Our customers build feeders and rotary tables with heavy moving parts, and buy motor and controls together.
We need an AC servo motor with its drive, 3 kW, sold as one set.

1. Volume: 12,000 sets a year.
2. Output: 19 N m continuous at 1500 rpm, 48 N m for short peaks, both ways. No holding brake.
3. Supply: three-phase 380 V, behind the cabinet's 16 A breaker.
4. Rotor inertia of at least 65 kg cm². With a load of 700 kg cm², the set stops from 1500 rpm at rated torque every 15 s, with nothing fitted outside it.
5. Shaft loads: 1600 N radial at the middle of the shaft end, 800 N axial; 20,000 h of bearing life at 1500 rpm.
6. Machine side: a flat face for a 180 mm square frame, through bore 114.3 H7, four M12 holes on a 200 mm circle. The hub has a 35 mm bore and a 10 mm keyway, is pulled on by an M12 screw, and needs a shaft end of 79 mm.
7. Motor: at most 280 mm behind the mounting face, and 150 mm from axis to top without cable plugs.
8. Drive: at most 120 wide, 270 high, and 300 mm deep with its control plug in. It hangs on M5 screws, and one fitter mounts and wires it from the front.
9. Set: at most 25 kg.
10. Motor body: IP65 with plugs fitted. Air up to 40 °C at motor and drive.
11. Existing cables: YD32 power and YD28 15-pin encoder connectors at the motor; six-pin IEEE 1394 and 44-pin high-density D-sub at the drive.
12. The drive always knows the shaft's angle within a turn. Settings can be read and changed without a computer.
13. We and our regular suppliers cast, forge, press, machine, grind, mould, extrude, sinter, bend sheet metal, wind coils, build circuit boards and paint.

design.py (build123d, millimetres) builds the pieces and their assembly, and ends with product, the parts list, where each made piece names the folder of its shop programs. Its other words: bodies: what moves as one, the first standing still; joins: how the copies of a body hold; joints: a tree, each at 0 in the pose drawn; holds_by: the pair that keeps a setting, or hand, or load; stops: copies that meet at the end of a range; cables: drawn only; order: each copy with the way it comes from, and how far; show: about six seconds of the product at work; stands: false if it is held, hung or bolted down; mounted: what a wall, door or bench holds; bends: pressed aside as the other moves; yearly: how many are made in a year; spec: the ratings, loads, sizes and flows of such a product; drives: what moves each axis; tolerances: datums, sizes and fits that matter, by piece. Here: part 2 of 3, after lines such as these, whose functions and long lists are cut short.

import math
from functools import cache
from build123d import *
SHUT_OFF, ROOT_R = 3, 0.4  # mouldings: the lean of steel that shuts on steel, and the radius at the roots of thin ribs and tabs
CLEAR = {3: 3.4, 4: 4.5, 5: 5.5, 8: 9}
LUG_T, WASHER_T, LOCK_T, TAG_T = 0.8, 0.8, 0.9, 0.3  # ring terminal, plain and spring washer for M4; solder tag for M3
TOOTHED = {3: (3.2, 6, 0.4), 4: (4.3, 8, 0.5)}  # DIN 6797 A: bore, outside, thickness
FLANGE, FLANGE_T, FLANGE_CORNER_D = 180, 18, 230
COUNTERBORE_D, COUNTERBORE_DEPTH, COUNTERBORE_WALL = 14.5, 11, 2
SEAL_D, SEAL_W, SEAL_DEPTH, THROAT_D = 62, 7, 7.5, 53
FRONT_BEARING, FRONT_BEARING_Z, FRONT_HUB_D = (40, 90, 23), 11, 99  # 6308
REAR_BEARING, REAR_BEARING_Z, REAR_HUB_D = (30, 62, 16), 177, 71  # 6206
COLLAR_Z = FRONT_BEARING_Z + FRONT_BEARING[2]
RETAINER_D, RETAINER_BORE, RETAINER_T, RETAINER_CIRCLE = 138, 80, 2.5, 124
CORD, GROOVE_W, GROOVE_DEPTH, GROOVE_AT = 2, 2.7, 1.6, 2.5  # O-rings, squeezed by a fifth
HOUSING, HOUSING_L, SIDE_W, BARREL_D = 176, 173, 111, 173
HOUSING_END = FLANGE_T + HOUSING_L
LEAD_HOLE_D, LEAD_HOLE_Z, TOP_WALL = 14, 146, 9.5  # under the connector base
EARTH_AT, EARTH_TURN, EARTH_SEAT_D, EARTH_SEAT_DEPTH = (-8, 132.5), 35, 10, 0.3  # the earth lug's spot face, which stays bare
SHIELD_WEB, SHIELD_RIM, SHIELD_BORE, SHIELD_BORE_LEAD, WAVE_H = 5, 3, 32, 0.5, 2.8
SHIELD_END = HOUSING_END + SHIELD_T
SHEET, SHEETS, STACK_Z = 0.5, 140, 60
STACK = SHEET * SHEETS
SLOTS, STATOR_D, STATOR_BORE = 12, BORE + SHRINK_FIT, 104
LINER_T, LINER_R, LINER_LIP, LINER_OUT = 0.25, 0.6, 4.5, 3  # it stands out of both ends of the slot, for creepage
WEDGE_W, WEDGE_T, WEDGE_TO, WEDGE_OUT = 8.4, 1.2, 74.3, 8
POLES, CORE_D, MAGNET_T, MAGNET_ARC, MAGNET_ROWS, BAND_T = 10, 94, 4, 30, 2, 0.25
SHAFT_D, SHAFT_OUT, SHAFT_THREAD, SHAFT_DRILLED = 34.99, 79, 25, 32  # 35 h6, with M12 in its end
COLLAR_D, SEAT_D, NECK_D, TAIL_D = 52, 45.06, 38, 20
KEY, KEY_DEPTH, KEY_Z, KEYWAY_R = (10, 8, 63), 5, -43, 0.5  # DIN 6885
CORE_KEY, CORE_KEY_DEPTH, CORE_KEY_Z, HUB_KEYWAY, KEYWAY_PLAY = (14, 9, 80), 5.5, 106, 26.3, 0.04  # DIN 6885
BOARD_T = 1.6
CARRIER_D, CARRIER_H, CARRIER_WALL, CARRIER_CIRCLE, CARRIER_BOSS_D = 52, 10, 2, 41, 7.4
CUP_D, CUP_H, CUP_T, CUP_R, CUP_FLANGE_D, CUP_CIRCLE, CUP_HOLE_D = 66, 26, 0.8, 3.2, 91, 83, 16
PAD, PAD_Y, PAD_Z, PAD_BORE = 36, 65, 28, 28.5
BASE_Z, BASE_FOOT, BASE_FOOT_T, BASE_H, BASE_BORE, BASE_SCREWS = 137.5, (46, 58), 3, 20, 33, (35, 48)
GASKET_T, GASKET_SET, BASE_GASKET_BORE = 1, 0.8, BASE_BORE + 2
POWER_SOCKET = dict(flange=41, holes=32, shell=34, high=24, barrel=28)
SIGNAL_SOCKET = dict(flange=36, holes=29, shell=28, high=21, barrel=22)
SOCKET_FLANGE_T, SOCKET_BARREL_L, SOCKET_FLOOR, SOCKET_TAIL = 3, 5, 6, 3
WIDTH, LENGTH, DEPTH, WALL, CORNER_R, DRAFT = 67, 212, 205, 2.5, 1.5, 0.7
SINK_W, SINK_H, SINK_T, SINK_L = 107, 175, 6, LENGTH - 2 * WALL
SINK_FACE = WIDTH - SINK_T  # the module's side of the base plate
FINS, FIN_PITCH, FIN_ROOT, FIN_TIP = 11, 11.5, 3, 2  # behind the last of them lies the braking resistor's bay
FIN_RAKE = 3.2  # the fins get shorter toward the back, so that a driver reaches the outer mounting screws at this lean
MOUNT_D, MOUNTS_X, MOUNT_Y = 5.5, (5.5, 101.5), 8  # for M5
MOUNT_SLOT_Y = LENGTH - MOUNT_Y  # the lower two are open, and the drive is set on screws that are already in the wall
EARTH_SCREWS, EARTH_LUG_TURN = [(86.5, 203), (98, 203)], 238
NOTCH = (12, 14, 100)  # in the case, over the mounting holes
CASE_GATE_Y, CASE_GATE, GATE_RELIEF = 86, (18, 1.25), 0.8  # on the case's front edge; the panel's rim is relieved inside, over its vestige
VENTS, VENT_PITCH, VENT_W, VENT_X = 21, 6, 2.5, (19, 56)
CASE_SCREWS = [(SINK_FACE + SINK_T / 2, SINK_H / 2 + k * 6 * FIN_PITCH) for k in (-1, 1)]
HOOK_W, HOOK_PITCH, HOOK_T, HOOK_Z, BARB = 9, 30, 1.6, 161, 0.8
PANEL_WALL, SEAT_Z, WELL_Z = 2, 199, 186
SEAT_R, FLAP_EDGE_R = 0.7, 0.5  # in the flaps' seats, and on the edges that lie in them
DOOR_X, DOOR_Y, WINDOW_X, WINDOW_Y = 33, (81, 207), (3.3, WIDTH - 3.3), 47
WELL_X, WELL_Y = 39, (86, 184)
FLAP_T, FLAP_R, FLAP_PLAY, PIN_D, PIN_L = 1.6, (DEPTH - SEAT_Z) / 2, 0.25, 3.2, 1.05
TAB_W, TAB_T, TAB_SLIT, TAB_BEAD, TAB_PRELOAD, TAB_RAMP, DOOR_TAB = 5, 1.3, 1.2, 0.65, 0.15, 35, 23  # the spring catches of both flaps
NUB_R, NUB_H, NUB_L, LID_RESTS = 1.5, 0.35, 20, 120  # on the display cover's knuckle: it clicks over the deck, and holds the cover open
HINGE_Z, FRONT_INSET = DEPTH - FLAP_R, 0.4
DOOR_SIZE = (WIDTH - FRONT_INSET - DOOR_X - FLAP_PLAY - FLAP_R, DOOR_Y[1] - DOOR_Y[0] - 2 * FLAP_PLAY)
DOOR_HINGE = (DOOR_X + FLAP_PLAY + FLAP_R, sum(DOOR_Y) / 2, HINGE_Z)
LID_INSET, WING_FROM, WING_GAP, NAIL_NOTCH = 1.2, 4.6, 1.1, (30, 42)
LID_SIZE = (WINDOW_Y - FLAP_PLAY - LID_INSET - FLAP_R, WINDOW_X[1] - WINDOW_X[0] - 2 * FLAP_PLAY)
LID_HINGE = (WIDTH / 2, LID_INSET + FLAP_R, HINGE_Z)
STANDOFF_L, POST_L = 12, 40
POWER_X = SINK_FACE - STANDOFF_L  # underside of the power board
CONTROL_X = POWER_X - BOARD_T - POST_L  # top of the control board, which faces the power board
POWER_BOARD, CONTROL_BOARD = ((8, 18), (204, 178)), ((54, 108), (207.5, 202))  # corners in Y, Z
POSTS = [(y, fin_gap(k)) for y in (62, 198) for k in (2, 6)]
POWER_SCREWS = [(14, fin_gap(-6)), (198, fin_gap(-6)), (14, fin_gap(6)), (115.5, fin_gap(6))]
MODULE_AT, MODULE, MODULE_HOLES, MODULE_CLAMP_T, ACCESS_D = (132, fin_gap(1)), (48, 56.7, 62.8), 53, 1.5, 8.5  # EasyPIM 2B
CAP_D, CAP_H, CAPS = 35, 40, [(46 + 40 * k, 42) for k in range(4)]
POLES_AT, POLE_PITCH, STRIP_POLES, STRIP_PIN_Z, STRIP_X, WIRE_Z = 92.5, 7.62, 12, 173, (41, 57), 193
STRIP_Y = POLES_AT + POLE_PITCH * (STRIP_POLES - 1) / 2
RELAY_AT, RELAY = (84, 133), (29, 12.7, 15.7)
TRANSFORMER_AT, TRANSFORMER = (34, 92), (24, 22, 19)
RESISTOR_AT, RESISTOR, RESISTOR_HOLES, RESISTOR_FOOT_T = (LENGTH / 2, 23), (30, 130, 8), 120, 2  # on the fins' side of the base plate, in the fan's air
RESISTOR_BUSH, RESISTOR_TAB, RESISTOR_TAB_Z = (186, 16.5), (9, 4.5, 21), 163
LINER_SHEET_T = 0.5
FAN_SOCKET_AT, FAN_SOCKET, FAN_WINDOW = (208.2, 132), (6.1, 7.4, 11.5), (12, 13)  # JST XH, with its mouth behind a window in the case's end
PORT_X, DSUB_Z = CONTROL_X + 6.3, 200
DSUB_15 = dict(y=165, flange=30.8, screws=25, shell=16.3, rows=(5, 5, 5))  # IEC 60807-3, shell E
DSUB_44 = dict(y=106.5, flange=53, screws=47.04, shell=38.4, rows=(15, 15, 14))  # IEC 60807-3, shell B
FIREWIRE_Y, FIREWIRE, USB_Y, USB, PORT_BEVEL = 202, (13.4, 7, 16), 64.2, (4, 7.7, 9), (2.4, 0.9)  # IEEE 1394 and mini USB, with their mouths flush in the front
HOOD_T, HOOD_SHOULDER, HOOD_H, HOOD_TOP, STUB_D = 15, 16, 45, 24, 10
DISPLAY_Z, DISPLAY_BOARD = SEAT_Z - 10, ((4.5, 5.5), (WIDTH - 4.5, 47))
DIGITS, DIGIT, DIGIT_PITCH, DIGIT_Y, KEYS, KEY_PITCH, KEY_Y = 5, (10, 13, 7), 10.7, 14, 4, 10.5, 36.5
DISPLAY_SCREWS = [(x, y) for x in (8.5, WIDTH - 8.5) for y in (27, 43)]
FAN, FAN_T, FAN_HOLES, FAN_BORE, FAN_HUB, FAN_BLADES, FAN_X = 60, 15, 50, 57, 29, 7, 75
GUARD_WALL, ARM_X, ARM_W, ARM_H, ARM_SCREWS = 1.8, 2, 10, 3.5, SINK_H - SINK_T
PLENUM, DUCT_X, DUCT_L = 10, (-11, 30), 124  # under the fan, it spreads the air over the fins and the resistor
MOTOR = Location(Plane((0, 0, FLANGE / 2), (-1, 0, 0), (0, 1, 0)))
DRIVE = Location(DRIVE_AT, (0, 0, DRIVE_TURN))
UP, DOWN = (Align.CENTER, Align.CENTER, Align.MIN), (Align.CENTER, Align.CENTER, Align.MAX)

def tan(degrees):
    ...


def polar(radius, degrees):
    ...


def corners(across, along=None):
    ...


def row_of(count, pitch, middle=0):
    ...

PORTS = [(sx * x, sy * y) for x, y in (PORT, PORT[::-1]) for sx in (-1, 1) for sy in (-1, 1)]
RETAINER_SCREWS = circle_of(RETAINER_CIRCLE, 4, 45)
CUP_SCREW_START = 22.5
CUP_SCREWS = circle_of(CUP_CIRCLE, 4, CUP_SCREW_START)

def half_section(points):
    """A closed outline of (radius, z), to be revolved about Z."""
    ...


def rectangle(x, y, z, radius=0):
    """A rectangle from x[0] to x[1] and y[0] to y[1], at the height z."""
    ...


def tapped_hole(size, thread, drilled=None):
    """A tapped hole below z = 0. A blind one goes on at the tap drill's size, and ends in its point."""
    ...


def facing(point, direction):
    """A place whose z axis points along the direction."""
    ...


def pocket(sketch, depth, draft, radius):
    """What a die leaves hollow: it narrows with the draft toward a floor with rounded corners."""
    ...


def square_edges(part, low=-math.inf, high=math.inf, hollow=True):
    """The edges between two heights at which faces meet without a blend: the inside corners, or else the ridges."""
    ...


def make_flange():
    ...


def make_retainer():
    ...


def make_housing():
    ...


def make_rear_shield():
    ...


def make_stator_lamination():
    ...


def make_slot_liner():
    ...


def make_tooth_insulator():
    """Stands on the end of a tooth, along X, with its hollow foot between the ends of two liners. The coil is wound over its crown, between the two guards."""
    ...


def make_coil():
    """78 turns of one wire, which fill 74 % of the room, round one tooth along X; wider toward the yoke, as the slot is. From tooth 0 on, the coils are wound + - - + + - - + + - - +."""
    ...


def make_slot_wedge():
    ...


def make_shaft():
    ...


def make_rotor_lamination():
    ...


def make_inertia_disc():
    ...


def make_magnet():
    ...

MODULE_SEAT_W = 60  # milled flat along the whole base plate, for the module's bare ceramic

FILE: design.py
@cache
def sink_section(stock=0):
    """In X, Z: back plate, base plate, front plate and the tapered fins between them. The stock stands on the module's seat."""
    with BuildSketch() as section:
        Rectangle(SINK_W, SINK_T, align=Align.MIN)
        with Locations((SINK_FACE, 0)):
            Rectangle(SINK_T, SINK_H, align=Align.MIN)
        with Locations((SINK_FACE, SINK_H - SINK_T)):
            Rectangle(SINK_W - SINK_FACE, SINK_T, align=Align.MIN)
        for z in row_of(FINS, FIN_PITCH, SINK_H / 2 + FIN_PITCH):
            tip = SINK_W - (SINK_H - z) * tan(FIN_RAKE)
            Polygon((WIDTH, z - FIN_ROOT / 2), (tip, z - FIN_TIP / 2), (tip, z + FIN_TIP / 2), (WIDTH, z + FIN_ROOT / 2), align=None)
        fillet(section.vertices().filter_by_position(Axis.X, WIDTH - 0.1, WIDTH + 0.1), 1.5)
        fillet([corner for corner in section.vertices() if not 0.1 < corner.X < WIDTH + 5], 0.8)
        if stock:
            with Locations((SINK_FACE, MODULE_AT[1])):
                Rectangle(2 * stock, MODULE_SEAT_W)
    return section.sketch


MODULE_SCREWS = [(y, MODULE_AT[1]) for y in row_of(2, MODULE_HOLES, MODULE_AT[0])]
RESISTOR_SCREWS = [(y, RESISTOR_AT[1]) for y in row_of(2, RESISTOR_HOLES, RESISTOR_AT[0])]
GUARD_SCREWS = [(FAN_X + ARM_X, z) for z in row_of(2, ARM_SCREWS, SINK_H / 2)]
SINK_END_TAPS = [((x, y, z), (0, way, 0)) for x, z in CASE_SCREWS for y, way in ((WALL, -1), (LENGTH - WALL, 1))] + [((x, LENGTH - WALL, z), (0, 1, 0)) for x, z in GUARD_SCREWS]
SINK_END_THREAD = (9, 11)


def make_heat_sink():
    with BuildPart() as sink:
        with BuildSketch(Plane.XZ.offset(-WALL)):
            add(sink_section())
        extrude(amount=-SINK_L)
        for size, places in ((3, POSTS + POWER_SCREWS), (4, MODULE_SCREWS + RESISTOR_SCREWS)):
            with Locations(*[facing((SINK_FACE, y, z), (-1, 0, 0)) for y, z in places]):
                add(tapped_hole(size, SINK_T + 1), mode=Mode.SUBTRACT)
        with Locations(facing((SINK_FACE, *RESISTOR_BUSH), (-1, 0, 0))):
            Cylinder(LEAD_HOLE_D / 2, SINK_T, align=DOWN, mode=Mode.SUBTRACT)
        with Locations(*[(x, y, SINK_H) for x, y in EARTH_SCREWS]):
            add(tapped_hole(4, SINK_T), mode=Mode.SUBTRACT)
        with BuildSketch():
            with Locations(*[(x, MOUNT_Y) for x in MOUNTS_X]):
                Circle(MOUNT_D / 2)
            with Locations(*[(x, LENGTH) for x in MOUNTS_X]):
                SlotCenterToCenter(2 * (LENGTH - MOUNT_SLOT_Y), MOUNT_D, rotation=90)
        extrude(amount=SINK_T, mode=Mode.SUBTRACT)
        with Locations(*[facing(*tap) for tap in SINK_END_TAPS]):
            add(tapped_hole(3, *SINK_END_THREAD), mode=Mode.SUBTRACT)
    return sink.part


MIDDLE = Plane.XZ.offset(-LENGTH / 2)  # case and panel hooks are symmetric about it
HOOKS_X = row_of(2, HOOK_PITCH, WIDTH / 2)
FAN_PLUG_X = CONTROL_X + FAN_SOCKET[0] / 2


@cache
def case_room():
    """What the case encloses. It opens toward the heat sink, and runs on past the case's edges."""
    near, far = WALL + (SINK_FACE - WALL) * tan(DRAFT), WALL - 30 * tan(DRAFT)
    with BuildPart() as room:
        with BuildSketch(Plane.XY.offset(-40)):
            Polygon((WALL, near), (SINK_FACE + 30, far), (SINK_FACE + 30, LENGTH / 2), (WALL, LENGTH / 2), align=None)
        extrude(amount=SINK_H + 80)
        with BuildPart(mode=Mode.SUBTRACT) as behind_notch:
            with BuildSketch(Plane.YZ.offset(NOTCH[0] + WALL)):
                RectangleRounded(2 * (NOTCH[1] + WALL), 2 * (NOTCH[2] + WALL), 1.5 * WALL + 0.25)
            extrude(amount=-NOTCH[0] - WALL, taper=-1)
            fillet(behind_notch.faces().sort_by(Axis.X)[-1].edges(), 1.5 * WALL)
        mirror(about=MIDDLE)
        fillet(square_edges(room.part, 0, SINK_H, hollow=False).filter_by_position(Axis.X, 0, WIDTH), WALL / 2)
    return room.part


def make_case():
    with BuildPart() as case:
        extrude(rectangle((0, WIDTH), (0, LENGTH / 2), SINK_T), SINK_H - SINK_T)
        fillet(case.edges().filter_by(Axis.Z).group_by(Axis.X)[0].sort_by(Axis.Y)[0], CORNER_R)
        with BuildSketch(Plane.XZ):
            with Locations(*CASE_SCREWS):
                Circle(5)
        extrude(amount=-WALL)
        with BuildPart(mode=Mode.SUBTRACT) as notch:
            with BuildSketch(Plane.XZ):
                RectangleRounded(2 * NOTCH[0], 2 * NOTCH[2], WALL / 2 + 0.5)
            extrude(amount=-NOTCH[1], taper=1)
            fillet(notch.faces().sort_by(Axis.Y)[-1].edges(), WALL / 2)
        with BuildSketch(Plane.XZ):
            with Locations(*[(sum(VENT_X) / 2, z) for z in row_of(VENTS, VENT_PITCH, SINK_H / 2)]):
                SlotOverall(VENT_X[1] - VENT_X[0], VENT_W + 0.15)
            with Locations(*[(x, HOOK_Z + 0.15) for x in HOOKS_X]):
                Rectangle(HOOK_W + 0.5, 4.5, align=(Align.CENTER, Align.MAX))
        extrude(amount=-WALL - 1, taper=1.5, mode=Mode.SUBTRACT)
        with Locations(*[facing((x, 0, z), (0, -1, 0)) for x, z in CASE_SCREWS]):
            CounterSinkHole(CLEAR[3] / 2, 3.4, WALL + 1, 90)
        mirror(about=MIDDLE)
        add(case_room(), mode=Mode.SUBTRACT)
        with BuildSketch(Plane.XZ.offset(-LENGTH)):
            with Locations((FAN_PLUG_X, FAN_SOCKET_AT[1])):
                RectangleRounded(*FAN_WINDOW, 1.5)
        extrude(amount=WALL + 1, taper=1.5, mode=Mode.SUBTRACT)
    return case.part


RECESSES = [((DOOR_X, WIDTH + 5), DOOR_Y, SEAT_Z, SEAT_R), ((WELL_X, WIDTH + 5), WELL_Y, WELL_Z, PANEL_WALL / 2), (WINDOW_X, (-5, WINDOW_Y), SEAT_Z, SEAT_R)]  # door seat, terminal well, display deck
DISPLAY_BOSS_D, DISPLAY_PILOT_D = 5.6, 2.3
PIN_SLOT, CORING_W, RIM_LIP = PIN_D + 0.2, 1.3, 0.9


def recess(x, y, floor, radius):
    """A recess in the front panel, with drafted walls and rounded corners."""
    with BuildPart() as hollow:
        extrude(rectangle(x, y, floor, radius + 0.1), DEPTH + 1 - floor, taper=-DRAFT)
        fillet(hollow.edges().group_by(Axis.Z)[0], radius)
    return hollow.part


def within_panel(top, radius=0):
    """What the four outer walls of the front panel enclose, up to the height top."""
    with BuildPart() as within:
        extrude(rectangle((PANEL_WALL, WIDTH - PANEL_WALL), (PANEL_WALL, LENGTH - PANEL_WALL), SINK_H, radius), top - SINK_H, taper=DRAFT)
    return within.part


@cache
def panel_room():
    """The hollow behind the front panel. It keeps one wall away from door seat, terminal well and display deck."""
    behind = [((DOOR_X - PANEL_WALL, WIDTH + 5), (DOOR_Y[0] - PANEL_WALL, LENGTH + 5), SEAT_Z),
              ((WELL_X - PANEL_WALL, WIDTH + 5), (WELL_Y[0] - PANEL_WALL, WELL_Y[1] + PANEL_WALL), WELL_Z),
              ((-5, WIDTH + 5), (-5, WINDOW_Y + PANEL_WALL), SEAT_Z)]
    with BuildPart() as room:
        add(within_panel(DEPTH - PANEL_WALL))
        for x, y, floor in behind:
            add(recess(x, y, floor - PANEL_WALL, CORNER_R), mode=Mode.SUBTRACT)
        fillet(square_edges(room.part, SINK_H + 1, hollow=False), PANEL_WALL / 2)
        add(pocket(rectangle((RIM_LIP, 2 * PANEL_WALL), row_of(2, CASE_GATE[0] + 3, CASE_GATE_Y), SINK_H, 0.8), GATE_RELIEF, SHUT_OFF, ROOT_R))
    return room.part


@cache
def panel_slots():
    """Blades of the core form them from behind: four take the flaps' pins, and two keep the wall beyond the door even"""
    wide, top = PIN_SLOT * (1 - tan(SHUT_OFF)), HINGE_Z + PIN_SLOT / 2
    door_slots = [(row_of(2, wide, DOOR_HINGE[0]), y) for y in ((DOOR_Y[0] - 3.5, DOOR_Y[0]), (DOOR_Y[1], DOOR_Y[1] + 2))]
    lid_slots = [(x, row_of(2, wide, LID_HINGE[1])) for x in ((0, WINDOW_X[0]), (WINDOW_X[1], WIDTH))]
    foot, beside_hook = SEAT_Z - 2 * PANEL_WALL, row_of(2, HOOK_W + 2.5, HOOKS_X[1])
    with BuildPart() as slots:
        for places, bottom in ((door_slots, foot), (lid_slots, SINK_H)):
            for x, y in places:
                extrude(rectangle(x, y, top), bottom - top, taper=-SHUT_OFF)
        add(within_panel(DEPTH, 0.8), mode=Mode.INTERSECT)
        for x in ((DOOR_X, beside_hook[0]), (beside_hook[1], WIDTH - 2 * PANEL_WALL)):
            add(pocket(rectangle(x, row_of(2, CORING_W, DOOR_Y[1] + PANEL_WALL), foot, 0.6), DEPTH - PANEL_WALL - foot, DRAFT, ROOT_R))
    return slots.part


def panel_hooks(x):
    """One at each end. It lies against the case's drafted wall, and its barb snaps into a window there"""
    y, tip = WALL + (SINK_FACE - x + HOOK_W / 2) * tan(DRAFT) + 0.05, HOOK_Z - 4
    with BuildPart() as hooks:
        with BuildSketch(Plane.YZ):
            Polygon((y, tip), (y + HOOK_T - 0.4, tip), (y + HOOK_T + 0.1, DEPTH - 1), (1, DEPTH - 1), (1, SINK_H), (y, SINK_H), (y, HOOK_Z), (y - BARB, HOOK_Z), (y - BARB, HOOK_Z - 0.8), align=None)
        extrude(amount=WIDTH, dir=(1, 0, 0))
        with BuildSketch(Plane.XZ):
            with Locations((x, tip)):
                Trapezoid(HOOK_W + 2 * DEPTH / 4 * tan(DRAFT), DEPTH / 4, 90 - DRAFT, rotation=180, align=(Align.CENTER, Align.MAX))
        extrude(amount=-LENGTH / 2, mode=Mode.INTERSECT)
        mirror(about=MIDDLE)
    return hooks.part


TAB_HOLE = FLAP_PLAY + TAB_T + TAB_BEAD + 0.3
TAB_HOLES = [(row_of(2, TAB_W + 2, DOOR_HINGE[0] + DOOR_TAB + 0.5), y) for y in ((DOOR_Y[0], DOOR_Y[0] + TAB_HOLE), (DOOR_Y[1] - TAB_HOLE, DOOR_Y[1]))]
TAB_HOLES += [(row_of(2, TAB_W + 1, WIDTH / 2), (WINDOW_Y - TAB_HOLE, WINDOW_Y))]


def port_outline(size, grown=0):
    """The mouth of a socket that stands on x = 0. Two bevelled corners key its plug."""
    (high, wide, _), (along, across) = size, PORT_BEVEL
    side = [(-grown, wide / 2 + grown), (high + grown - along, wide / 2 + grown), (high + grown, wide / 2 + grown - across)]
    with BuildSketch() as outline:
        Polygon(*[(x, -y) for x, y in side], *side[::-1], align=None)
        fillet(outline.vertices(), 0.7 + grown)
    return outline.sketch


def make_front_panel():
    digits = DIGITS * DIGIT_PITCH
    with BuildPart() as panel:
        extrude(rectangle((0, WIDTH), (0, LENGTH), SINK_H, CORNER_R), DEPTH - SINK_H, taper=DRAFT)
        fillet(panel.faces().sort_by(Axis.Z)[-1].edges(), 0.6)
        add(panel_room(), mode=Mode.SUBTRACT)
        add([panel_hooks(x) for x in HOOKS_X])
        with Locations(*[(x, y, DISPLAY_Z) for x, y in DISPLAY_SCREWS]):
            Cone(DISPLAY_BOSS_D / 2, DISPLAY_BOSS_D / 2 + 0.15, SEAT_Z - PANEL_WALL - DISPLAY_Z, align=UP)
        fillet(square_edges(panel.part, SINK_H + 1), PANEL_WALL / 4)
        for place in RECESSES:
            add(recess(*place), mode=Mode.SUBTRACT)
        add(panel_slots(), mode=Mode.SUBTRACT)
        extrude(rectangle((0, WIDTH), (LID_HINGE[1] + WING_FROM - WING_GAP, WINDOW_Y), DEPTH), -FLAP_T - 0.1, mode=Mode.SUBTRACT)  # under the cover's wings
        extrude(rectangle((0, WIDTH), NAIL_NOTCH, DEPTH), -2 * FLAP_T, mode=Mode.SUBTRACT)  # a fingernail lifts the cover here
        for x, y in TAB_HOLES:
            extrude(rectangle(x, y, SEAT_Z), 1.5 * PANEL_WALL, both=True, mode=Mode.SUBTRACT)
        with BuildSketch(Plane.XY.offset(DEPTH)):  # the four ports
            with Locations((PORT_X, DSUB_15["y"])):
                Rectangle(14.5, DSUB_15["flange"] + 1)
            with Locations((PORT_X, DSUB_44["y"])):
                Rectangle(15.5, DSUB_44["flange"] + 1.2)
            for size, y in ((FIREWIRE, FIREWIRE_Y), (USB, USB_Y)):
                with Locations((CONTROL_X, y)):
                    add(port_outline(size, 0.5))
            with Locations((CONTROL_X + FIREWIRE[0] / 2, FIREWIRE_Y)):
                Rectangle(FIREWIRE[0] + 5.2, 4.6)
        extrude(amount=-PANEL_WALL, mode=Mode.SUBTRACT)
        with BuildSketch(Plane.XY.offset(SEAT_Z)):  # display window and keys
            with Locations((WIDTH / 2, DIGIT_Y)):
                RectangleRounded(digits, DIGIT[1] + 0.6, 0.5)
            with Locations(*[(x, KEY_Y) for x in row_of(KEYS, KEY_PITCH, WIDTH / 2)]):
                Circle(2.1)
        extrude(amount=-PANEL_WALL, mode=Mode.SUBTRACT)
        strip = STRIP_POLES * POLE_PITCH / 2 + 1.2
        extrude(rectangle((STRIP_X[0] - 0.5, STRIP_X[1] + 0.5), (STRIP_Y - strip, STRIP_Y + strip), WELL_Z), -PANEL_WALL, mode=Mode.SUBTRACT)
        with Locations(*[(x, y, DISPLAY_Z) for x, y in DISPLAY_SCREWS]):
            Cone(DISPLAY_PILOT_D / 2 + 0.05, DISPLAY_PILOT_D / 2 - 0.05, 8.6, align=UP, mode=Mode.SUBTRACT)
    return panel.part


def flap_plate(size, hollow_to):
    """Hinge along Y, plate toward +X, hollow below as far as x = hollow_to. It is sprung in by its two pins, which are bevelled below."""
    reach, length = size
    with BuildPart() as flap:
        with BuildSketch(Plane.XZ):
            Circle(FLAP_R)
            Rectangle(reach, 2 * FLAP_R, align=(Align.MIN, Align.CENTER))
        extrude(amount=length / 2, both=True)
        fillet(flap.edges().filter_by(Axis.Y).group_by(Axis.X)[-1], 0.6)
        fillet(flap.faces().filter_by(Axis.Y).edges(), FLAP_EDGE_R)
        add(pocket(rectangle((FLAP_T - FLAP_R, hollow_to), row_of(2, length - 2 * FLAP_T), -FLAP_R, 1.2), 2 * FLAP_R - FLAP_T, 2, FLAP_T / 2), mode=Mode.SUBTRACT)
        with Locations(*[facing((0, side * length / 2, 0), (0, side, 0)) for side in (-1, 1)]):
            Cone(PIN_D / 2, PIN_D / 2 - 0.05, PIN_L, align=UP)
        with BuildSketch(Plane.YZ):
            root, tip = length / 2 + FLAP_PLAY, length / 2 + PIN_L
            Polygon((root, -PIN_D / 2), (tip, -PIN_D / 2), (tip, -PIN_D / 6), align=None)
            mirror(about=Plane.YZ)
        extrude(amount=PIN_D, both=True, mode=Mode.SUBTRACT)
    return flap.part


TAB_CATCH = -FLAP_R - PANEL_WALL  # the lower edge of the panel's floor
TAB_CREST = TAB_CATCH - (TAB_BEAD - FLAP_PLAY - TAB_PRELOAD) / tan(TAB_RAMP)
DOOR_TABS = [Location((DOOR_TAB, side * DOOR_SIZE[1] / 2), side * 90) for side in (-1, 1)]
LID_TAB = Location((LID_SIZE[0], 0))


def tab_sides():
    with BuildPart() as wedge:
        extrude(rectangle((-4, 4), (-TAB_W / 2, TAB_W / 2), FLAP_R - FLAP_T), -10, taper=SHUT_OFF)
    return wedge.part


@cache
def spring_tab():
    """It hangs from a flap's edge at x = 0, through the panel's floor. Its ramp presses on the floor's lower edge and draws the flap shut; the bead, 0.4 deep, lets go at about 7 N."""
    lean, root, tip = 0.07, FLAP_R - FLAP_T, TAB_CREST - 1.6
    with BuildPart() as tab:
        with BuildSketch(Plane.XZ):
            Polygon((0, root), (-TAB_T, root), (0.2 - TAB_T, tip), (-0.2, tip), (TAB_BEAD, TAB_CREST), (lean, TAB_CREST + (TAB_BEAD - lean) / tan(TAB_RAMP)), (0, 0), align=None)
        extrude(amount=TAB_W / 2, both=True)
        add(tab_sides(), mode=Mode.INTERSECT)
    return tab.part


DOOR_GAP = TAB_W + 2 * TAB_SLIT  # the door's rim is left out beside each tab


def under_plate(flap):
    """The inside corners at which the tabs meet a flap's plate."""
    return square_edges(flap, *row_of(2, 0.02, FLAP_R - FLAP_T))


def make_terminal_door():
    """A spring tab at each end keeps it shut."""
    rim_gap = pocket(rectangle(row_of(2, 5 * FLAP_T), row_of(2, DOOR_GAP), -FLAP_R), 2 * FLAP_R - FLAP_T, 2, ROOT_R)
    with BuildPart() as door:
        add(flap_plate(DOOR_SIZE, DOOR_SIZE[0] - FLAP_T))
        with Locations(*DOOR_TABS):
            add(rim_gap, mode=Mode.SUBTRACT)
            add(spring_tab())
        fillet(under_plate(door.part), ROOT_R)
    return door.part


def make_display_cover():
    """Its wings lie over the panel's cheeks. Its free edge has no rim, so that it bows to go in; a spring tab there keeps it shut."""
    reach, length = LID_SIZE
    with BuildPart() as cover:
        add(flap_plate(LID_SIZE, reach + FLAP_T))
        with Locations(LID_TAB):
            add(spring_tab())
        fillet(under_plate(cover.part), ROOT_R)
        for side in (-1, 1):
            extrude(rectangle((WING_FROM, reach - 0.6), sorted((side * (length - FLAP_T) / 2, side * (WIDTH / 2 - FRONT_INSET))), FLAP_R), -FLAP_T - 2 * ROOT_R)
            with BuildPart(mode=Mode.SUBTRACT) as under_wing:
                extrude(rectangle((WING_FROM, reach + 1), sorted((side * length / 2, side * WIDTH)), FLAP_R - FLAP_T), FLAP_T - 2 * FLAP_R, taper=-1)
                fillet(under_wing.edges().group_by(Axis.Z)[-1].filter_by(Axis.X), ROOT_R)
        with BuildSketch(Plane.XZ):
            with Locations((NUB_R - FLAP_R - NUB_H, 0)):
                Circle(NUB_R)
            Circle(FLAP_R - 0.3, mode=Mode.SUBTRACT)
        extrude(amount=NUB_L / 2, both=True)
    return cover.part


GUARD_INSIDE, FAN_PLAY = FAN + 0.6, 0.6  # the fan's frame stays clear of its pocket's rounded floor


def make_fan_guard():
    """Z points away from the drive. The fan hangs under the grille, above a duct; two arms reach the ends of the heat sink."""
    outside, grille = GUARD_INSIDE + 2 * GUARD_WALL, PLENUM + FAN_T
    with BuildPart() as guard:
        with BuildSketch():
            RectangleRounded(outside + 0.9, outside + 0.9, 5)
        extrude(amount=grille + GUARD_WALL, taper=1)
        extrude(rectangle(DUCT_X, row_of(2, DUCT_L), 0, 4), PLENUM + GUARD_WALL, taper=1)
        fillet(square_edges(guard.part), GUARD_WALL / 2)
        extrude(rectangle(row_of(2, ARM_W, ARM_X), row_of(2, SINK_H), 0, 2), ARM_H, taper=1)
        with BuildPart():  # a rib on each arm
            tip = ARM_SCREWS / 2 - 4
            extrude(rectangle(row_of(2, GUARD_WALL, ARM_X), (-tip, tip), ARM_H), PLENUM - ARM_H, taper=1)
            with BuildSketch(Plane.YZ):
                Polygon((-tip, ARM_H), (tip, ARM_H), (tip, ARM_H + 1), (DUCT_L / 2 - 1, PLENUM), (1 - DUCT_L / 2, PLENUM), (-tip, ARM_H + 1), align=None)
            extrude(amount=FAN, both=True, mode=Mode.INTERSECT)
        fillet(square_edges(guard.part), ROOT_R)
        mouth = row_of(2, FAN + 2 * FAN_PLAY + 0.9)
        add(pocket(rectangle(mouth, mouth, 0, 3.4), grille, 1, FAN_PLAY), mode=Mode.SUBTRACT)
        add(pocket(rectangle((DUCT_X[0] + GUARD_WALL, DUCT_X[1] - GUARD_WALL), row_of(2, DUCT_L - 2 * GUARD_WALL), 0, 2.2), PLENUM, 1, GUARD_WALL / 2), mode=Mode.SUBTRACT)
        for side in (-1, 1):
            channel = sorted((side * DUCT_L / 2, side * (ARM_SCREWS / 2 - 3.2)))
            add(pocket(rectangle(row_of(2, ARM_W - 2 * GUARD_WALL, ARM_X), channel, 0, 1.2), ARM_H - GUARD_WALL, 1, GUARD_WALL / 2), mode=Mode.SUBTRACT)
        with Locations(*[(ARM_X, y) for y in row_of(2, ARM_SCREWS)]):
            Cylinder(SINK_T / 2 - 0.05, WALL, align=DOWN)
            with Locations((0, 0, -WALL)):
                Cone(CLEAR[3] / 2 - 0.1, CLEAR[3] / 2, ARM_H + WALL, align=UP, mode=Mode.SUBTRACT)
        with BuildSketch(Plane.XY.offset(grille)) as openings:
            Circle(FAN_BORE / 2)
            for radius in (23.5, 17.5):
                with BuildSketch(mode=Mode.SUBTRACT):
                    Circle(radius + 0.9)
                    Circle(radius - 0.9, mode=Mode.SUBTRACT)
            Circle(12.4, mode=Mode.SUBTRACT)
            with PolarLocations(0, 2, 45, 180):
                Rectangle(2 * FAN, 2.4, mode=Mode.SUBTRACT)
            fillet(openings.vertices(), GUARD_WALL / 2)
            with Locations(*corners(FAN_HOLES)):
                Circle(2.55)
        extrude(amount=GUARD_WALL, mode=Mode.SUBTRACT)
        extrude(rectangle((-outside / 2 - 1, -GUARD_INSIDE / 2 + 1), (-2.2, 2.2), 0), 3, mode=Mode.SUBTRACT)  # way out for the fan's leads
    return guard.part


# ---- Drive: boards. Each lies with its origin on the drive's back and top end, so that its parts are placed in the drive's own sizes. ----
def bare_board(outline, holes, flip=1):
    """outline: corners (along, across); holes: (along, across, diameter). flip = -1 where the board's Y runs against the drive's Z."""
    with BuildPart() as board:
        with BuildSketch():
            Polygon(*[(x, flip * y) for x, y in outline][::flip], align=None)
            for x, y, diameter in holes:
                with Locations((x, flip * y)):
                    Circle(diameter / 2, mode=Mode.SUBTRACT)
        extrude(amount=BOARD_T, dir=(0, 0, 1))
    return board.part


def box_outline(low, high):
    return [low, (high[0], low[1]), high, (low[0], high[1])]


DSUB_EDGE = DSUB_Z - 0.8
CONTROL_NOTCH = (DSUB_44["y"] - DSUB_44["flange"] / 2 - 1, DSUB_15["y"] + DSUB_15["flange"] / 2 + 1)  # the D-sub flanges lie in it
CONTROL_OUTLINE = box_outline(*CONTROL_BOARD)[:3] + [(CONTROL_NOTCH[1], CONTROL_BOARD[1][1]), (CONTROL_NOTCH[1] - 1, DSUB_EDGE), (CONTROL_NOTCH[0] + 1, DSUB_EDGE),
                                                     (CONTROL_NOTCH[0], CONTROL_BOARD[1][1])] + box_outline(*CONTROL_BOARD)[3:]
POWER_HOLES = [(*p, 3.2) for p in POSTS + POWER_SCREWS] + [(*p, ACCESS_D) for p in MODULE_SCREWS]
POLES_Y, CAP_PITCH = row_of(STRIP_POLES, POLE_PITCH, STRIP_Y), 10
RESISTOR_TABS = [(y, RESISTOR_TAB_Z) for y in POLES_Y[4:6]]  # behind the poles for bus plus and D
POWER_PART_HOLES = [(MODULE_AT[0], MODULE_AT[1] - 11.2, 6), *[(MODULE_AT[0] + y, MODULE_AT[1] + z, 2.3) for y, z in corners(42.5, 51)], *[(y, STRIP_PIN_Z, 1.6) for y in POLES_Y],
                    *[(y, z, 2) for middle, z in CAPS for y in row_of(2, CAP_PITCH, middle)]]
DSUB_PINS_Z = DSUB_Z - 11.3
DSUB_LOCKS = [(y, DSUB_PINS_Z) for size in (DSUB_15, DSUB_44) for y in row_of(2, size["screws"], size["y"])]


def make_power_board():
    return bare_board(box_outline(*POWER_BOARD), POWER_HOLES + POWER_PART_HOLES, -1)


def make_control_board():
    return bare_board(CONTROL_OUTLINE, [(*p, 3.2) for p in POSTS + DSUB_LOCKS])


def make_display_board():
    return bare_board(box_outline(*DISPLAY_BOARD), [(*p, 3.2) for p in DISPLAY_SCREWS])


SHEET_WINDOW, SHEET_HOLE_D = (MODULE[2] + 4, MODULE[1] + 3), 9


def sheet_corners():
    (y0, z0), (y1, _) = POWER_BOARD
    return (y0 - 3, z0 - 3), (y1 + 3, SINK_H - 1)


def make_insulating_sheet():
    (y0, z0), (y1, z1) = sheet_corners()
    with BuildPart() as sheet:
        with BuildSketch():
            add(rectangle((y0, y1), (-z1, -z0), 0, 2))
            with Locations((MODULE_AT[0], -MODULE_AT[1])):
                RectangleRounded(*SHEET_WINDOW, 2, mode=Mode.SUBTRACT)
            with Locations(*[(y, -z) for y, z in POSTS + POWER_SCREWS]):
                Circle(SHEET_HOLE_D / 2, mode=Mode.SUBTRACT)
            with Locations((RESISTOR_BUSH[0], -RESISTOR_BUSH[1])):
                Circle(LEAD_HOLE_D / 2 + 0.6, mode=Mode.SUBTRACT)
        extrude(amount=LINER_SHEET_T)
    return sheet.part


# ---- Bought parts of the drive ----
def make_power_module():
    """Rectifier, brake chopper and six IGBTs; its ceramic lies on z = 0 in heat paste, and two steel clamps take the screws."""
    with BuildPart() as module:
        with BuildSketch():
            RectangleRounded(MODULE[0] - 5.5, MODULE[1], 2)
        extrude(amount=STANDOFF_L)
        with BuildSketch():
            RectangleRounded(MODULE[2], 16, 3)
            with Locations(*[(x, 0) for x in row_of(2, MODULE_HOLES)]):
                Circle(CLEAR[4] / 2, mode=Mode.SUBTRACT)
        extrude(amount=MODULE_CLAMP_T)
    return module.part


def make_bus_capacitor():
    with BuildPart() as capacitor:
        Cylinder(CAP_D / 2, CAP_H, align=UP)
        fillet(capacitor.edges().filter_by(GeomType.CIRCLE), 1.2)
        with Locations((0, 0, 4)):
            Torus(CAP_D / 2 + 0.4, 1.1, mode=Mode.SUBTRACT)
    return capacitor.part


def make_relay():
    with BuildPart() as relay:
        Box(*RELAY, align=UP)
        fillet(relay.edges().filter_by(Axis.Z), 0.6)
    return relay.part


def make_transformer():
    long, wide, high = TRANSFORMER
    with BuildPart() as transformer:
        Box(long, wide, 3, align=UP)
        with Locations((0, 0, 3 + (high - 3) / 2)):
            Box(14, wide - 2, 6)
            Box(12, 14, high - 3)
            Box(long - 4, wide - 2, 5)
    return transformer.part


CLAMPS = [(sum(STRIP_X) / 2 - 1, y, WIRE_Z - 2) for y in row_of(STRIP_POLES, POLE_PITCH)]

def make_terminal_strip():
    """Barrier strip for the edge of a board, in the drive's own sizes. Wires come in from +X."""
    half, (x0, x1), top = STRIP_POLES * POLE_PITCH / 2 + 0.6, STRIP_X, POWER_X - BOARD_T
    with BuildPart() as strip:
        extrude(rectangle((x0, x1), (-half, half), POWER_BOARD[1][1] + 0.5), 20)
        extrude(rectangle((x0, top), (-half, half), STRIP_PIN_Z - 3), 10)
        for y in row_of(STRIP_POLES, POLE_PITCH):
            extrude(rectangle((x0 + 2, x1), (y - 3.2, y + 3.2), WIRE_Z - 2), 10, mode=Mode.SUBTRACT)
        add(make_terminal_screws(), mode=Mode.SUBTRACT)
    return strip.part


def make_terminal_screws():
    """The captive clamping plates and screws of the strip, with the nuts that are moulded into it."""
    with BuildPart() as screws:
        with Locations(*CLAMPS):
            Cylinder(1.5, 6, align=DOWN)
            with Locations((0, 0, -3)):
                Box(5.5, 5.5, 2.4)
            Box(7.5, 6.2, 2.4, align=UP)
            Cylinder(2.9, 5, align=UP)
            with Locations((0, 0, 5)):
                Box(3.6, 0.8, 2.6, mode=Mode.SUBTRACT)
                Box(0.8, 3.6, 2.6, mode=Mode.SUBTRACT)
    return screws.part


def make_braking_resistor():
    wide, long, high = RESISTOR
    with BuildPart() as resistor:
        Box(wide, long - 22, high, align=UP)
        fillet(resistor.edges().filter_by(Axis.Y).group_by(Axis.Z)[-1], 1.5)
        Box(wide, long, RESISTOR_FOOT_T, align=UP)
        with Locations(*[(0, y) for y in row_of(2, RESISTOR_HOLES)]):
            Cylinder(CLEAR[4] / 2, high, mode=Mode.SUBTRACT)
    return resistor.part


def make_plug(long, wide, high):
    """A keyed board header with its plug in it."""
    with BuildPart() as plug:
        Box(long, wide, high - 2, align=UP)
        Box(long - 1.2, wide - 1.2, high, align=UP)
        with Locations((0, -wide / 2, 2)):
            Box(long / 4, 1, high, align=UP, mode=Mode.SUBTRACT)
    return plug.part


FAN_PLUG, FAN_PLUG_IN = (4.2, 5.7, 7.5), 6


def make_fan_socket():
    """It lies on the board at x = 0, with its mouth at z = 0. A slot keys the plug."""
    high, wide, deep = FAN_SOCKET
    with BuildPart() as socket:
        extrude(rectangle((0, high), row_of(2, wide), 0), -deep)
        extrude(rectangle(row_of(2, FAN_PLUG[0], high / 2), row_of(2, FAN_PLUG[1]), 0), -FAN_PLUG_IN, mode=Mode.SUBTRACT)
        extrude(rectangle((high / 2, high), (-1.5, 1.5), 0), -FAN_PLUG_IN, mode=Mode.SUBTRACT)
    return socket.part


def make_fan_plug():
    """In the socket's own sizes."""
    high, wide, long = FAN_PLUG
    middle = FAN_SOCKET[0] / 2
    with BuildPart() as plug:
        extrude(rectangle(row_of(2, high, middle), row_of(2, wide), -FAN_PLUG_IN), long)
        extrude(rectangle((middle, FAN_SOCKET[0] - 0.2), (-1.4, 1.4), 1 - FAN_PLUG_IN), long - 1)
        extrude(rectangle(row_of(2, high, middle), row_of(2, FAN_SOCKET[1]), long - FAN_PLUG_IN), -0.8)
    return plug.part


def make_resistor_tab():
    """A 6.3 mm blade on the board, with the insulated receptacle of a lead on it."""
    long, wide, high = RESISTOR_TAB
    with BuildPart() as tab:
        Box(6.3, 0.8, 3, align=UP)
        extrude(rectangle(row_of(2, long), row_of(2, wide), 3, 1), 10)
        with Locations((0, 0, 13)):
            Cylinder(wide / 2 - 0.1, high - 13, align=UP)
    return tab.part


def d_outline(long, wide, z):
    with BuildSketch(Plane.XY.offset(z)) as outline:
        Trapezoid(long + 0.7, wide, 80)
        fillet(outline.vertices(), 2.3)
    return outline.sketch


def make_dsub_shell(size):
    """Origin in the face of its flange, X along it; the board lies at y = 6.3."""
    with BuildPart() as shell:
        with BuildSketch():
            RectangleRounded(size["flange"], 12.5, 1)
        extrude(amount=-0.8)
        extrude(d_outline(size["shell"], 7.9, 0), 6)
        extrude(d_outline(size["shell"] - 0.9, 7, -1), 7, mode=Mode.SUBTRACT)
        with BuildSketch():
            with Locations(*[(x, 0) for x in row_of(2, size["screws"])]):
                RegularPolygon(2.375, 6, major_radius=False)
                Circle(1.42, mode=Mode.SUBTRACT)
        extrude(amount=5)
    return shell.part


def make_dsub_body(size):
    with BuildPart() as body:
        with Locations((0, 0, -0.8)):
            Box(size["flange"], 12.6, 15, align=DOWN)
        extrude(d_outline(size["shell"] - 0.9, 7, -0.8), 6.7)
        with BuildSketch(Plane.XY.offset(6)):
            for row, count in enumerate(size["rows"]):
                shift = (0.57 if row == 1 else -0.57) if count == size["rows"][0] else 0.57 - 1.145
                with Locations(*[(x, 1.98 * (row - 1)) for x in row_of(count, 2.29, shift)]):
                    Circle(0.55)
        extrude(amount=-5, mode=Mode.SUBTRACT)
    return body.part


def make_port(size):
    """A shielded board socket: it stands on x = 0, and its mouth lies at z = 0."""
    high, wide, deep = size
    with BuildPart() as port:
        extrude(port_outline(size), -deep)
        extrude(port_outline(size, -0.4), -6, mode=Mode.SUBTRACT)
        extrude(rectangle((high * 0.3, high * 0.7), (-wide * 0.2, wide * 0.2) if high > wide else (-wide * 0.33, wide * 0.33), -6), 5)
    return port.part


def make_plug_hood():
    """The 44-pin plug in CN0, drawn from the face of the socket's flange."""
    size = DSUB_44
    half, neck = size["flange"] / 2 + 0.5, size["screws"] / 2 - 4
    side = [(half, 6.5), (half, HOOD_SHOULDER), (neck, HOOD_SHOULDER), (neck, HOOD_SHOULDER + 9), (HOOD_TOP / 2, HOOD_H - 3), (HOOD_TOP / 2, HOOD_H)]
    with BuildPart() as hood:
        with BuildSketch(Plane.XZ):
            Polygon(*side, *[(-x, z) for x, z in side[::-1]], align=None)
        extrude(amount=HOOD_T / 2, both=True)
        chamfer([e for face in hood.faces().filter_by(Axis.Y) for e in face.edges()], 1)
        with BuildSketch(Plane.XY.offset(5)):
            RectangleRounded(size["flange"], 12.5, 1)
        extrude(amount=1.5)
        extrude(d_outline(size["shell"] + 1, 8.9, 0.5), 4.5)
        extrude(d_outline(size["shell"] + 0.1, 8, 0), 6.1, mode=Mode.SUBTRACT)
        with Locations(*[(x, 0) for x in row_of(2, size["screws"])]):
            Cylinder(1.55, HOOD_SHOULDER, align=UP, mode=Mode.SUBTRACT)
        with Locations((0, 0, HOOD_H)):
            Cylinder(STUB_D / 2 + 1.3, 1.5, align=UP)
    return hood.part


def make_cable_stub():
    bend, turn, straight = 11, 88, 25
    with BuildPart() as stub:
        with BuildLine(Plane.XZ) as way:
            arc = JernArc((0, 0), (0, 1), bend, -turn)
            PolarLine((bend - bend * math.cos(math.radians(turn)), bend * math.sin(math.radians(turn))), straight, 90 - turn)
        with BuildSketch():
            Circle(STUB_D / 2)
        sweep(path=way.line)
    return stub.part


def make_jack_screw():
    """4-40 UNC, with its saddle washer."""
    with BuildPart() as screw:
        Cylinder(1.42, HOOD_SHOULDER - 1, align=DOWN)
        Box(6.5, 9.5, 0.8, align=UP)
        Cylinder(2.4, 3, align=UP)
        with Locations((0, 0, 3)):
            Box(0.8, 5, 2, mode=Mode.SUBTRACT)
    return screw.part


def make_digit():
    strokes = [((0, y), 0) for y in (-4.4, 0, 4.4)] + [((x, y), 90) for x in (-2.4, 2.4) for y in (-2.2, 2.2)]
    with BuildPart() as digit:
        Box(*DIGIT, align=UP)
        with BuildSketch(Plane.XY.offset(DIGIT[2])):
            for place, turn in strokes:
                with Locations(place):
                    Rectangle(3.4, 0.8, rotation=turn)
        extrude(amount=-0.2, mode=Mode.SUBTRACT)
    return digit.part


def make_key_switch():
    with BuildPart() as switch:
        Box(6, 6, 3.6, align=UP)
        Cylinder(1.75, 13, align=UP)
    return switch.part


def make_fan_frame():
    """Air leaves at z = 0, past the struts."""
    with BuildPart() as frame:
        with BuildSketch():
            RectangleRounded(FAN, FAN, 4)
            Circle(FAN_BORE / 2, mode=Mode.SUBTRACT)
            with Locations(*corners(FAN_HOLES)):
                Circle(2.15, mode=Mode.SUBTRACT)
        extrude(amount=FAN_T)
        with BuildSketch():
            Circle(FAN_HUB / 2)
            with PolarLocations(0, 2, 0, 180):
                Rectangle(FAN - 1, 3.5)
        extrude(amount=2.5)
        Cylinder(1.5, FAN_T - 3, align=UP)
    return frame.part


def make_fan_rotor():
    low, high = 2.6, FAN_T - 0.8
    with BuildPart() as blade:
        for radius, lean in ((FAN_HUB / 2 - 2, 50), (FAN_BORE / 2 - 2.6, 32)):
            with BuildSketch(Plane.YZ.offset(radius)):
                with Locations((0, (low + high) / 2)):
                    Rectangle((high - low - 2) / math.sin(math.radians(lean)), 1, rotation=lean)
        loft()
    with BuildPart() as rotor:
        with Locations((0, 0, low)):
            Cylinder(FAN_HUB / 2, high - low, align=UP)
        with PolarLocations(0, FAN_BLADES):
            add(blade.part)
        Cylinder(1.53, FAN_T - 2.9, align=UP, mode=Mode.SUBTRACT)
    return rotor.part


# ---- Standard parts ----
def make_cap_screw(size, length):
    """ISO 4762"""
    head, key = {4: (7, 3), 5: (8.5, 4), 8: (13, 6)}[size]
    with BuildPart() as screw:
        revolve(half_section([(0, -length), (size / 2 - 0.4, -length), (size / 2, 0.4 - length), (size / 2, 0), (head / 2, 0),
                              (head / 2, 0.9 * size), (head / 2 - 0.1 * size, size), (0, size)]), Axis.Z)
        with BuildSketch(Plane.XY.offset(size)):
            RegularPolygon(key / 2, 6, major_radius=False)
        extrude(amount=-0.55 * size, mode=Mode.SUBTRACT)
    return screw.part


def make_pan_screw(size, length):
    """ISO 7045, and the tapping screws of 2.9 and 4.8"""
    head, high = {2.9: (5.5, 2.4), 3: (5.6, 2.4), 4: (8, 3.1), 4.8: (9.5, 3.7)}[size]
    point = 0.4 * size if size % 1 else 0.3
    with BuildPart() as screw:
        revolve(half_section([(0, -length), (size / 2 - point, -length), (size / 2, (2 * point if size % 1 else point) - length), (size / 2, 0), (head / 2, 0), (head / 2, high), (0, high)]), Axis.Z)
        fillet(screw.edges().filter_by(GeomType.CIRCLE).sort_by(Axis.Z)[-1], 0.5 * high)
        with Locations((0, 0, high)):
            Box(0.5 * head, 0.12 * head, 1.2 * high, mode=Mode.SUBTRACT)
            Box(0.12 * head, 0.5 * head, 1.2 * high, mode=Mode.SUBTRACT)
    return screw.part


def make_countersunk_screw(length):
    """ISO 10642 M3"""
    with BuildPart() as screw:
        revolve(half_section([(0, -length), (1.2, -length), (1.5, 0.3 - length), (1.5, -1.86), (3.36, 0), (0, 0)]), Axis.Z)
        with BuildSketch():
            RegularPolygon(1, 6, major_radius=False)
        extrude(amount=-1.3, mode=Mode.SUBTRACT)
    return screw.part


def make_washer():
    """ISO 7089 M4"""
    with BuildPart() as washer:
        revolve(half_section(box_outline((2.15, 0), (4.5, WASHER_T))), Axis.Z)
    return washer.part


def make_spring_washer():
    """DIN 127 B M4, pressed flat"""
    with BuildPart() as washer:
        revolve(half_section(box_outline((2.3, 0), (3.8, LOCK_T))), Axis.Z, 355)
    return washer.part


def make_toothed_washer(size):
    """DIN 6797 A, pressed flat"""
    bore, outside, thick = TOOTHED[size]
    with BuildPart() as washer:
        with BuildSketch():
            Circle(outside / 2)
            Circle(bore / 2, mode=Mode.SUBTRACT)
            with PolarLocations(outside / 2, 2 * size):
                Rectangle(0.2 * outside, 0.12 * outside, mode=Mode.SUBTRACT)
        extrude(amount=thick)
    return washer.part


TAG_EYE = 10.5


def make_solder_tag():
    with BuildPart() as tag:
        with BuildSketch():
            Circle(2.75)
            with Locations((TAG_EYE / 2, 0)):
                SlotCenterToCenter(TAG_EYE, 3)
            Circle(1.6, mode=Mode.SUBTRACT)
            with Locations((TAG_EYE, 0)):
                Circle(0.7, mode=Mode.SUBTRACT)
        extrude(amount=TAG_T)
    return tag.part


def make_standoff(length):
    with BuildPart() as standoff:
        with BuildSketch():
            RegularPolygon(2.75, 6, major_radius=False, rotation=30)
        extrude(amount=length)
        Cylinder(1.5, 6, align=DOWN)
        with Locations((0, 0, length)):
            Cylinder(1.5, 6, align=DOWN, mode=Mode.SUBTRACT)
    return standoff.part


def make_ring_terminal():
    with BuildPart() as terminal:
        with BuildSketch():
            Circle(4.25)
            Rectangle(7.6, 3.4, align=(Align.MIN, Align.CENTER))
            Circle(2.15, mode=Mode.SUBTRACT)
        extrude(amount=LUG_T)
        with BuildSketch(Plane.YZ.offset(7)):
            with Locations((0, 2)):
                Circle(2)
                Circle(1.2, mode=Mode.SUBTRACT)
        extrude(amount=4.8)
    return terminal.part


def make_key(size):
    """DIN 6885, form A"""
    wide, high, long = size
    with BuildPart() as key:
        with BuildSketch():
            SlotOverall(long, wide)
        extrude(amount=high)
        chamfer(key.edges().group_by(Axis.Z)[0] + key.edges().group_by(Axis.Z)[-1], 0.5)
    return key.part


def ball_track(size, play=0):
    """What the balls of a bearing sweep."""
    bore, outside, wide = size
    with BuildPart() as track:
        with Locations((0, 0, wide / 2)):
            Torus((bore + outside) / 4, 0.15 * (outside - bore) + play)
    return track.part


def make_inner_ring(size):
    bore, outside, wide = size
    r = bore / 2 + 0.16 * (outside - bore)
    with BuildPart() as ring:
        revolve(half_section([(bore / 2 + 1, 0), (r, 0), (r, wide), (bore / 2 + 1, wide), (bore / 2, wide - 1), (bore / 2, 1)]), Axis.Z)
        add(ball_track(size, 0.02), mode=Mode.SUBTRACT)
    return ring.part


def make_outer_ring(size):
    """With its balls and both seals, which lie below the faces."""
    bore, outside, wide = size
    r, land, out = bore / 2 + 0.16 * (outside - bore) + 0.03, outside / 2 - 0.14 * (outside - bore), outside / 2
    with BuildPart() as ring:
        revolve(half_section([(r, 0.6), (land, 0.6), (land, 0), (out - 1, 0), (out, 1), (out, wide - 1), (out - 1, wide), (land, wide), (land, wide - 0.6), (r, wide - 0.6)]), Axis.Z)
        add(ball_track(size))
    return ring.part


def make_circlip(size):
    groove, thick, lug, back = size
    inner, across = groove / 2, 0.14 * groove
    with BuildPart() as ring:
        with BuildSketch():
            with Locations((0, 0.2 * back)):
                Circle(inner + 0.8 * back)
            with Locations((-across, -0.6 * inner), (across, -0.6 * inner)):
                Rectangle(across, inner + lug, align=(Align.CENTER, Align.MAX))
            Circle(inner + lug, mode=Mode.INTERSECT)
            Circle(inner, mode=Mode.SUBTRACT)
            Rectangle(across, inner + 2 * lug, align=(Align.CENTER, Align.MAX), mode=Mode.SUBTRACT)
            with Locations(*[(x, -math.sqrt((inner + 0.58 * lug) ** 2 - across ** 2)) for x in (-across, across)]):
                Circle(0.2 * lug, mode=Mode.SUBTRACT)
        extrude(amount=thick)
    return ring.part


def make_wave_washer():
    outside, inside, thick = 61.6, 52.3, 0.7
    wave = (WAVE_H - thick) / 2
    rims = [Edge.make_spline([(*polar(d / 2, a), wave + wave * math.cos(math.radians(3 * a))) for a in range(0, 360, 10)], periodic=True) for d in (inside, outside)]
    with BuildPart() as washer:
        extrude(Face.make_surface_from_curves(*rims), amount=thick, dir=(0, 0, 1))
    return washer.part


def make_shaft_seal():
    """Its dust lip lies at z = 0, its sprung lip toward the bearing."""
    r, w = FRONT_BEARING[0] / 2, SEAL_W
    h = SEAL_D / 2 - r
    ring = [(0.93, 0), (1, 0.1), (1, 0.9), (0.93, 1), (0.76, 1), (0.72, 0.95), (0.72, 0.28)]
    lips = [(0.3, 0.28), (0.25, 0.42), (0.41, 0.62), (0.36, 0.88), (0.3, 0.95), (0.23, 0.95), (0, 0.72), (0.205, 0.28), (0.21, 0.18), (0, 0.1), (0, 0.04), (0.22, 0)]
    with BuildPart() as seal:
        revolve(half_section([(r + a * h, b * w) for a, b in ring] + [(r + a * w, b * w) for a, b in lips]), Axis.Z)
    return seal.part


def make_o_ring(bore):
    with BuildPart() as ring:
        Torus((bore + CORD) / 2, CORD / 2)
    return ring.part


# ---- Places ----
def axial(z, turn=0):
    """On the motor's axis."""
    return MOTOR * Location((0, 0, z), (0, 0, turn))


def in_motor(x, y, z, way=(0, 0, 1)):
    return MOTOR * facing((x, y, z), way)


def on_top(y, z):
    """On the motor's upper side, with z pointing up."""
    return MOTOR * Location(Plane((0, y, z), (1, 0, 0), (0, 1, 0)))


def in_drive(x, y, z, way=(0, 0, 1)):
    return DRIVE * facing((x, y, z), way)


FLIP = Location((0, 0, 0), (180, 0, 0))
ON_BASE = on_top(HOUSING / 2 + GASKET_SET, BASE_Z)
ON_POWER_SOCKET = ON_BASE * Pos(0, 0, BASE_H + GASKET_SET)
ON_SIGNAL_SOCKET = on_top(PAD_Y + GASKET_SET, SHIELD_END + PAD_Z)
ON_EARTH = on_top(HOUSING / 2 - EARTH_SEAT_DEPTH, EARTH_AT[1]) * Location((EARTH_AT[0], 0), EARTH_TURN)
ON_MOTOR_LUG = ON_EARTH * Pos(0, 0, TOOTHED[4][2])
BASE_SEATS = [ON_BASE * Pos(x, y, BASE_FOOT_T) for x, y in corners(*BASE_SCREWS)]
SIGNAL_SEATS, POWER_SEATS = ([on * Pos(x, y, SOCKET_FLANGE_T) for x, y in corners(size["holes"])] for on, size in ((ON_SIGNAL_SOCKET, SIGNAL_SOCKET), (ON_POWER_SOCKET, POWER_SOCKET)))
ON_TEETH = Pos(0, 0, TOOTHED[3][2])  # toothed washers bite through the paint, and earth the base and the power receptacle's shell
CUP_SEATS = [in_motor(x, y, SHIELD_END + CUP_T) for x, y in CUP_SCREWS]
TAG_ANGLE = CUP_SCREW_START + 270  # the screen's tag lies under the last screw of the cup
ON_TAG = axial(SHIELD_END + CUP_T, TAG_ANGLE) * Location((CUP_CIRCLE / 2, 0), 95)
ENCODER_Z = SHIELD_END + CARRIER_H
ON_POWER_BOARD = DRIVE * Location(Plane((POWER_X, 0, 0), (0, 1, 0), (-1, 0, 0)))
ON_CONTROL_BOARD = DRIVE * Location(Plane((CONTROL_X - BOARD_T, 0, 0), (0, 1, 0), (1, 0, 0)))
ON_DISPLAY_BOARD = DRIVE * Pos(0, 0, DISPLAY_Z - BOARD_T)
ON_GUARD = DRIVE * Location(Plane((FAN_X, LENGTH, SINK_H / 2), (1, 0, 0), (0, 1, 0)))
ON_FAN = ON_GUARD * Pos(0, 0, PLENUM)
ON_FAN_SOCKET = DRIVE * Location(Plane((CONTROL_X, *FAN_SOCKET_AT), (1, 0, 0), (0, 1, 0)))
ON_DSUB_15, ON_DSUB_44 = (DRIVE * Location(Plane((PORT_X, size["y"], DSUB_Z), (0, 1, 0), (0, 0, 1))) for size in (DSUB_15, DSUB_44))
ON_EARTH_LUG = DRIVE * Location((*EARTH_SCREWS[0], SINK_H), (0, 0, EARTH_LUG_TURN))
ON_LOCK, MOTOR_EARTH_SEAT = Pos(0, 0, LOCK_T), ON_MOTOR_LUG * Pos(0, 0, LUG_T)  # a spring washer lies on each seat, and the screw's head on that
RESISTOR_SEATS = [in_drive(WIDTH + RESISTOR_FOOT_T, y, z, (1, 0, 0)) for y, z in RESISTOR_SCREWS]
MODULE_SEATS = [in_drive(SINK_FACE - MODULE_CLAMP_T, y, z, (-1, 0, 0)) for y, z in MODULE_SCREWS]
EARTH_SEATS = [in_drive(x, y, SINK_H + lug + WASHER_T) for (x, y), lug in zip(EARTH_SCREWS, (LUG_T, 0))]
RIBBON_PLUG, UPPER_RIBBON_PLUG, DISPLAY_PLUG_SIZE, ENCODER_PLUG_SIZE = (33.2, 8.9, 13), (25.6, 8.9, 13), (21.9, 4.5, 8), (9.9, 4.5, 8)


def on_power_board(y, z, turn=0):
    return ON_POWER_BOARD * Location((y, -z, BOARD_T), (0, 0, turn))


def on_control_board(y, z, turn=0):
    return ON_CONTROL_BOARD * Location((y, z, BOARD_T), (0, 0, turn))


def on_keyway(z, floor):
    return MOTOR * Location(Plane((0, -floor, z), (0, 0, 1), (0, -1, 0)))


if __name__ == "__main__":
    stator_lamination, rotor_lamination = make_stator_lamination(), make_rotor_lamination()
    liner, insulator, coil, wedge, magnet, toothed_washer = make_slot_liner(), make_tooth_insulator(), make_coil(), make_slot_wedge(), make_magnet(), make_toothed_washer(3)
    spigot_ring, shield_screw, retainer_screw, short_cap_screw = make_o_ring(160), make_cap_screw(8, 25), make_cap_screw(5, 12), make_cap_screw(4, 10)
    m3x6, m3x8, m3x10, m3x14, m3x16, m4x8 = (make_pan_screw(*size) for size in ((3, 6), (3, 8), (3, 10), (3, 14), (3, 16), (4, 8)))
    display_screw, fan_screw, case_screw, washer, spring_washer = make_pan_screw(2.9, 9.5), make_pan_screw(4.8, 13), make_countersunk_screw(10), make_washer(), make_spring_washer()
    standoff, post, capacitor, digit, key_switch = make_standoff(STANDOFF_L), make_standoff(POST_L), make_bus_capacitor(), make_digit(), make_key_switch()
    lug, jack_screw, ribbon_plug, display_plug = make_ring_terminal(), make_jack_screw(), make_plug(*RIBBON_PLUG), make_plug(*DISPLAY_PLUG_SIZE)
    upper_plug, resistor_tab = make_plug(*UPPER_RIBBON_PLUG), make_resistor_tab()
    teeth = [360 * k / SLOTS for k in range(SLOTS)]
    assembly = Compound(children=[
        MOTOR * make_flange(),  # Flange-1
        axial(FLANGE_T) * make_housing(),  # Housing-1
        axial(HOUSING_END) * make_rear_shield(),  # Rear shield-1
        *[in_motor(x, y, COUNTERBORE_DEPTH, (0, 0, -1)) * shield_screw for x, y in PORTS],  # Flange screw
        *[in_motor(x, y, SHIELD_END) * shield_screw for x, y in PORTS],  # Shield screw
        *[axial(z) * spigot_ring for z in (FLANGE_T + GROOVE_AT + GROOVE_W / 2, HOUSING_END - GROOVE_AT - GROOVE_W / 2)],  # Spigot O-ring
        axial(SEAL_DEPTH - SEAL_W) * make_shaft_seal(),  # Shaft seal-1
        axial(FRONT_BEARING_Z) * make_outer_ring(FRONT_BEARING),  # Front bearing outer ring-1
        axial(FRONT_BEARING_Z) * make_inner_ring(FRONT_BEARING),  # Front bearing inner ring-1
        axial(REAR_BEARING_Z) * make_outer_ring(REAR_BEARING),  # Rear bearing outer ring-1
        axial(REAR_BEARING_Z) * make_inner_ring(REAR_BEARING),  # Rear bearing inner ring-1
        axial(COLLAR_Z) * make_retainer(),  # Bearing retainer-1
        *[in_motor(x, y, COLLAR_Z + RETAINER_T) * retainer_screw for x, y in RETAINER_SCREWS],  # Retainer screw
        axial(REAR_BEARING_Z + REAR_BEARING[2]) * make_wave_washer(),  # Wave washer-1
        *[axial(STACK_Z + k * SHEET) * stator_lamination for k in range(SHEETS)],  # Stator lamination
        *[axial(STACK_Z - LINER_OUT, turn + 180 / SLOTS) * liner for turn in teeth],  # Slot liner
        *[place * insulator for turn in teeth for place in (axial(STACK_Z, turn) * FLIP, axial(STACK_Z + STACK, turn))],  # Tooth insulator
        *[axial(STACK_Z + STACK / 2, turn) * coil for turn in teeth],  # Coil
        *[axial(STACK_Z - WEDGE_OUT, turn + 180 / SLOTS) * wedge for turn in teeth],  # Slot wedge
        MOTOR * make_shaft(),  # Shaft-1
        on_keyway(KEY_Z, SHAFT_D / 2 - KEY_DEPTH) * make_key(KEY),  # Output key-1
        on_keyway(CORE_KEY_Z, SEAT_D / 2 - CORE_KEY_DEPTH) * make_key(CORE_KEY),  # Core key-1
        *[axial(STACK_Z + k * SHEET) * rotor_lamination for k in range(SHEETS)],  # Rotor lamination
        axial(STACK_Z + STACK) * make_inertia_disc(),  # Inertia disc-1
        *[axial(STACK_Z + row * STACK / MAGNET_ROWS, 360 * k / POLES) * magnet for row in range(MAGNET_ROWS) for k in range(POLES)],  # Magnet
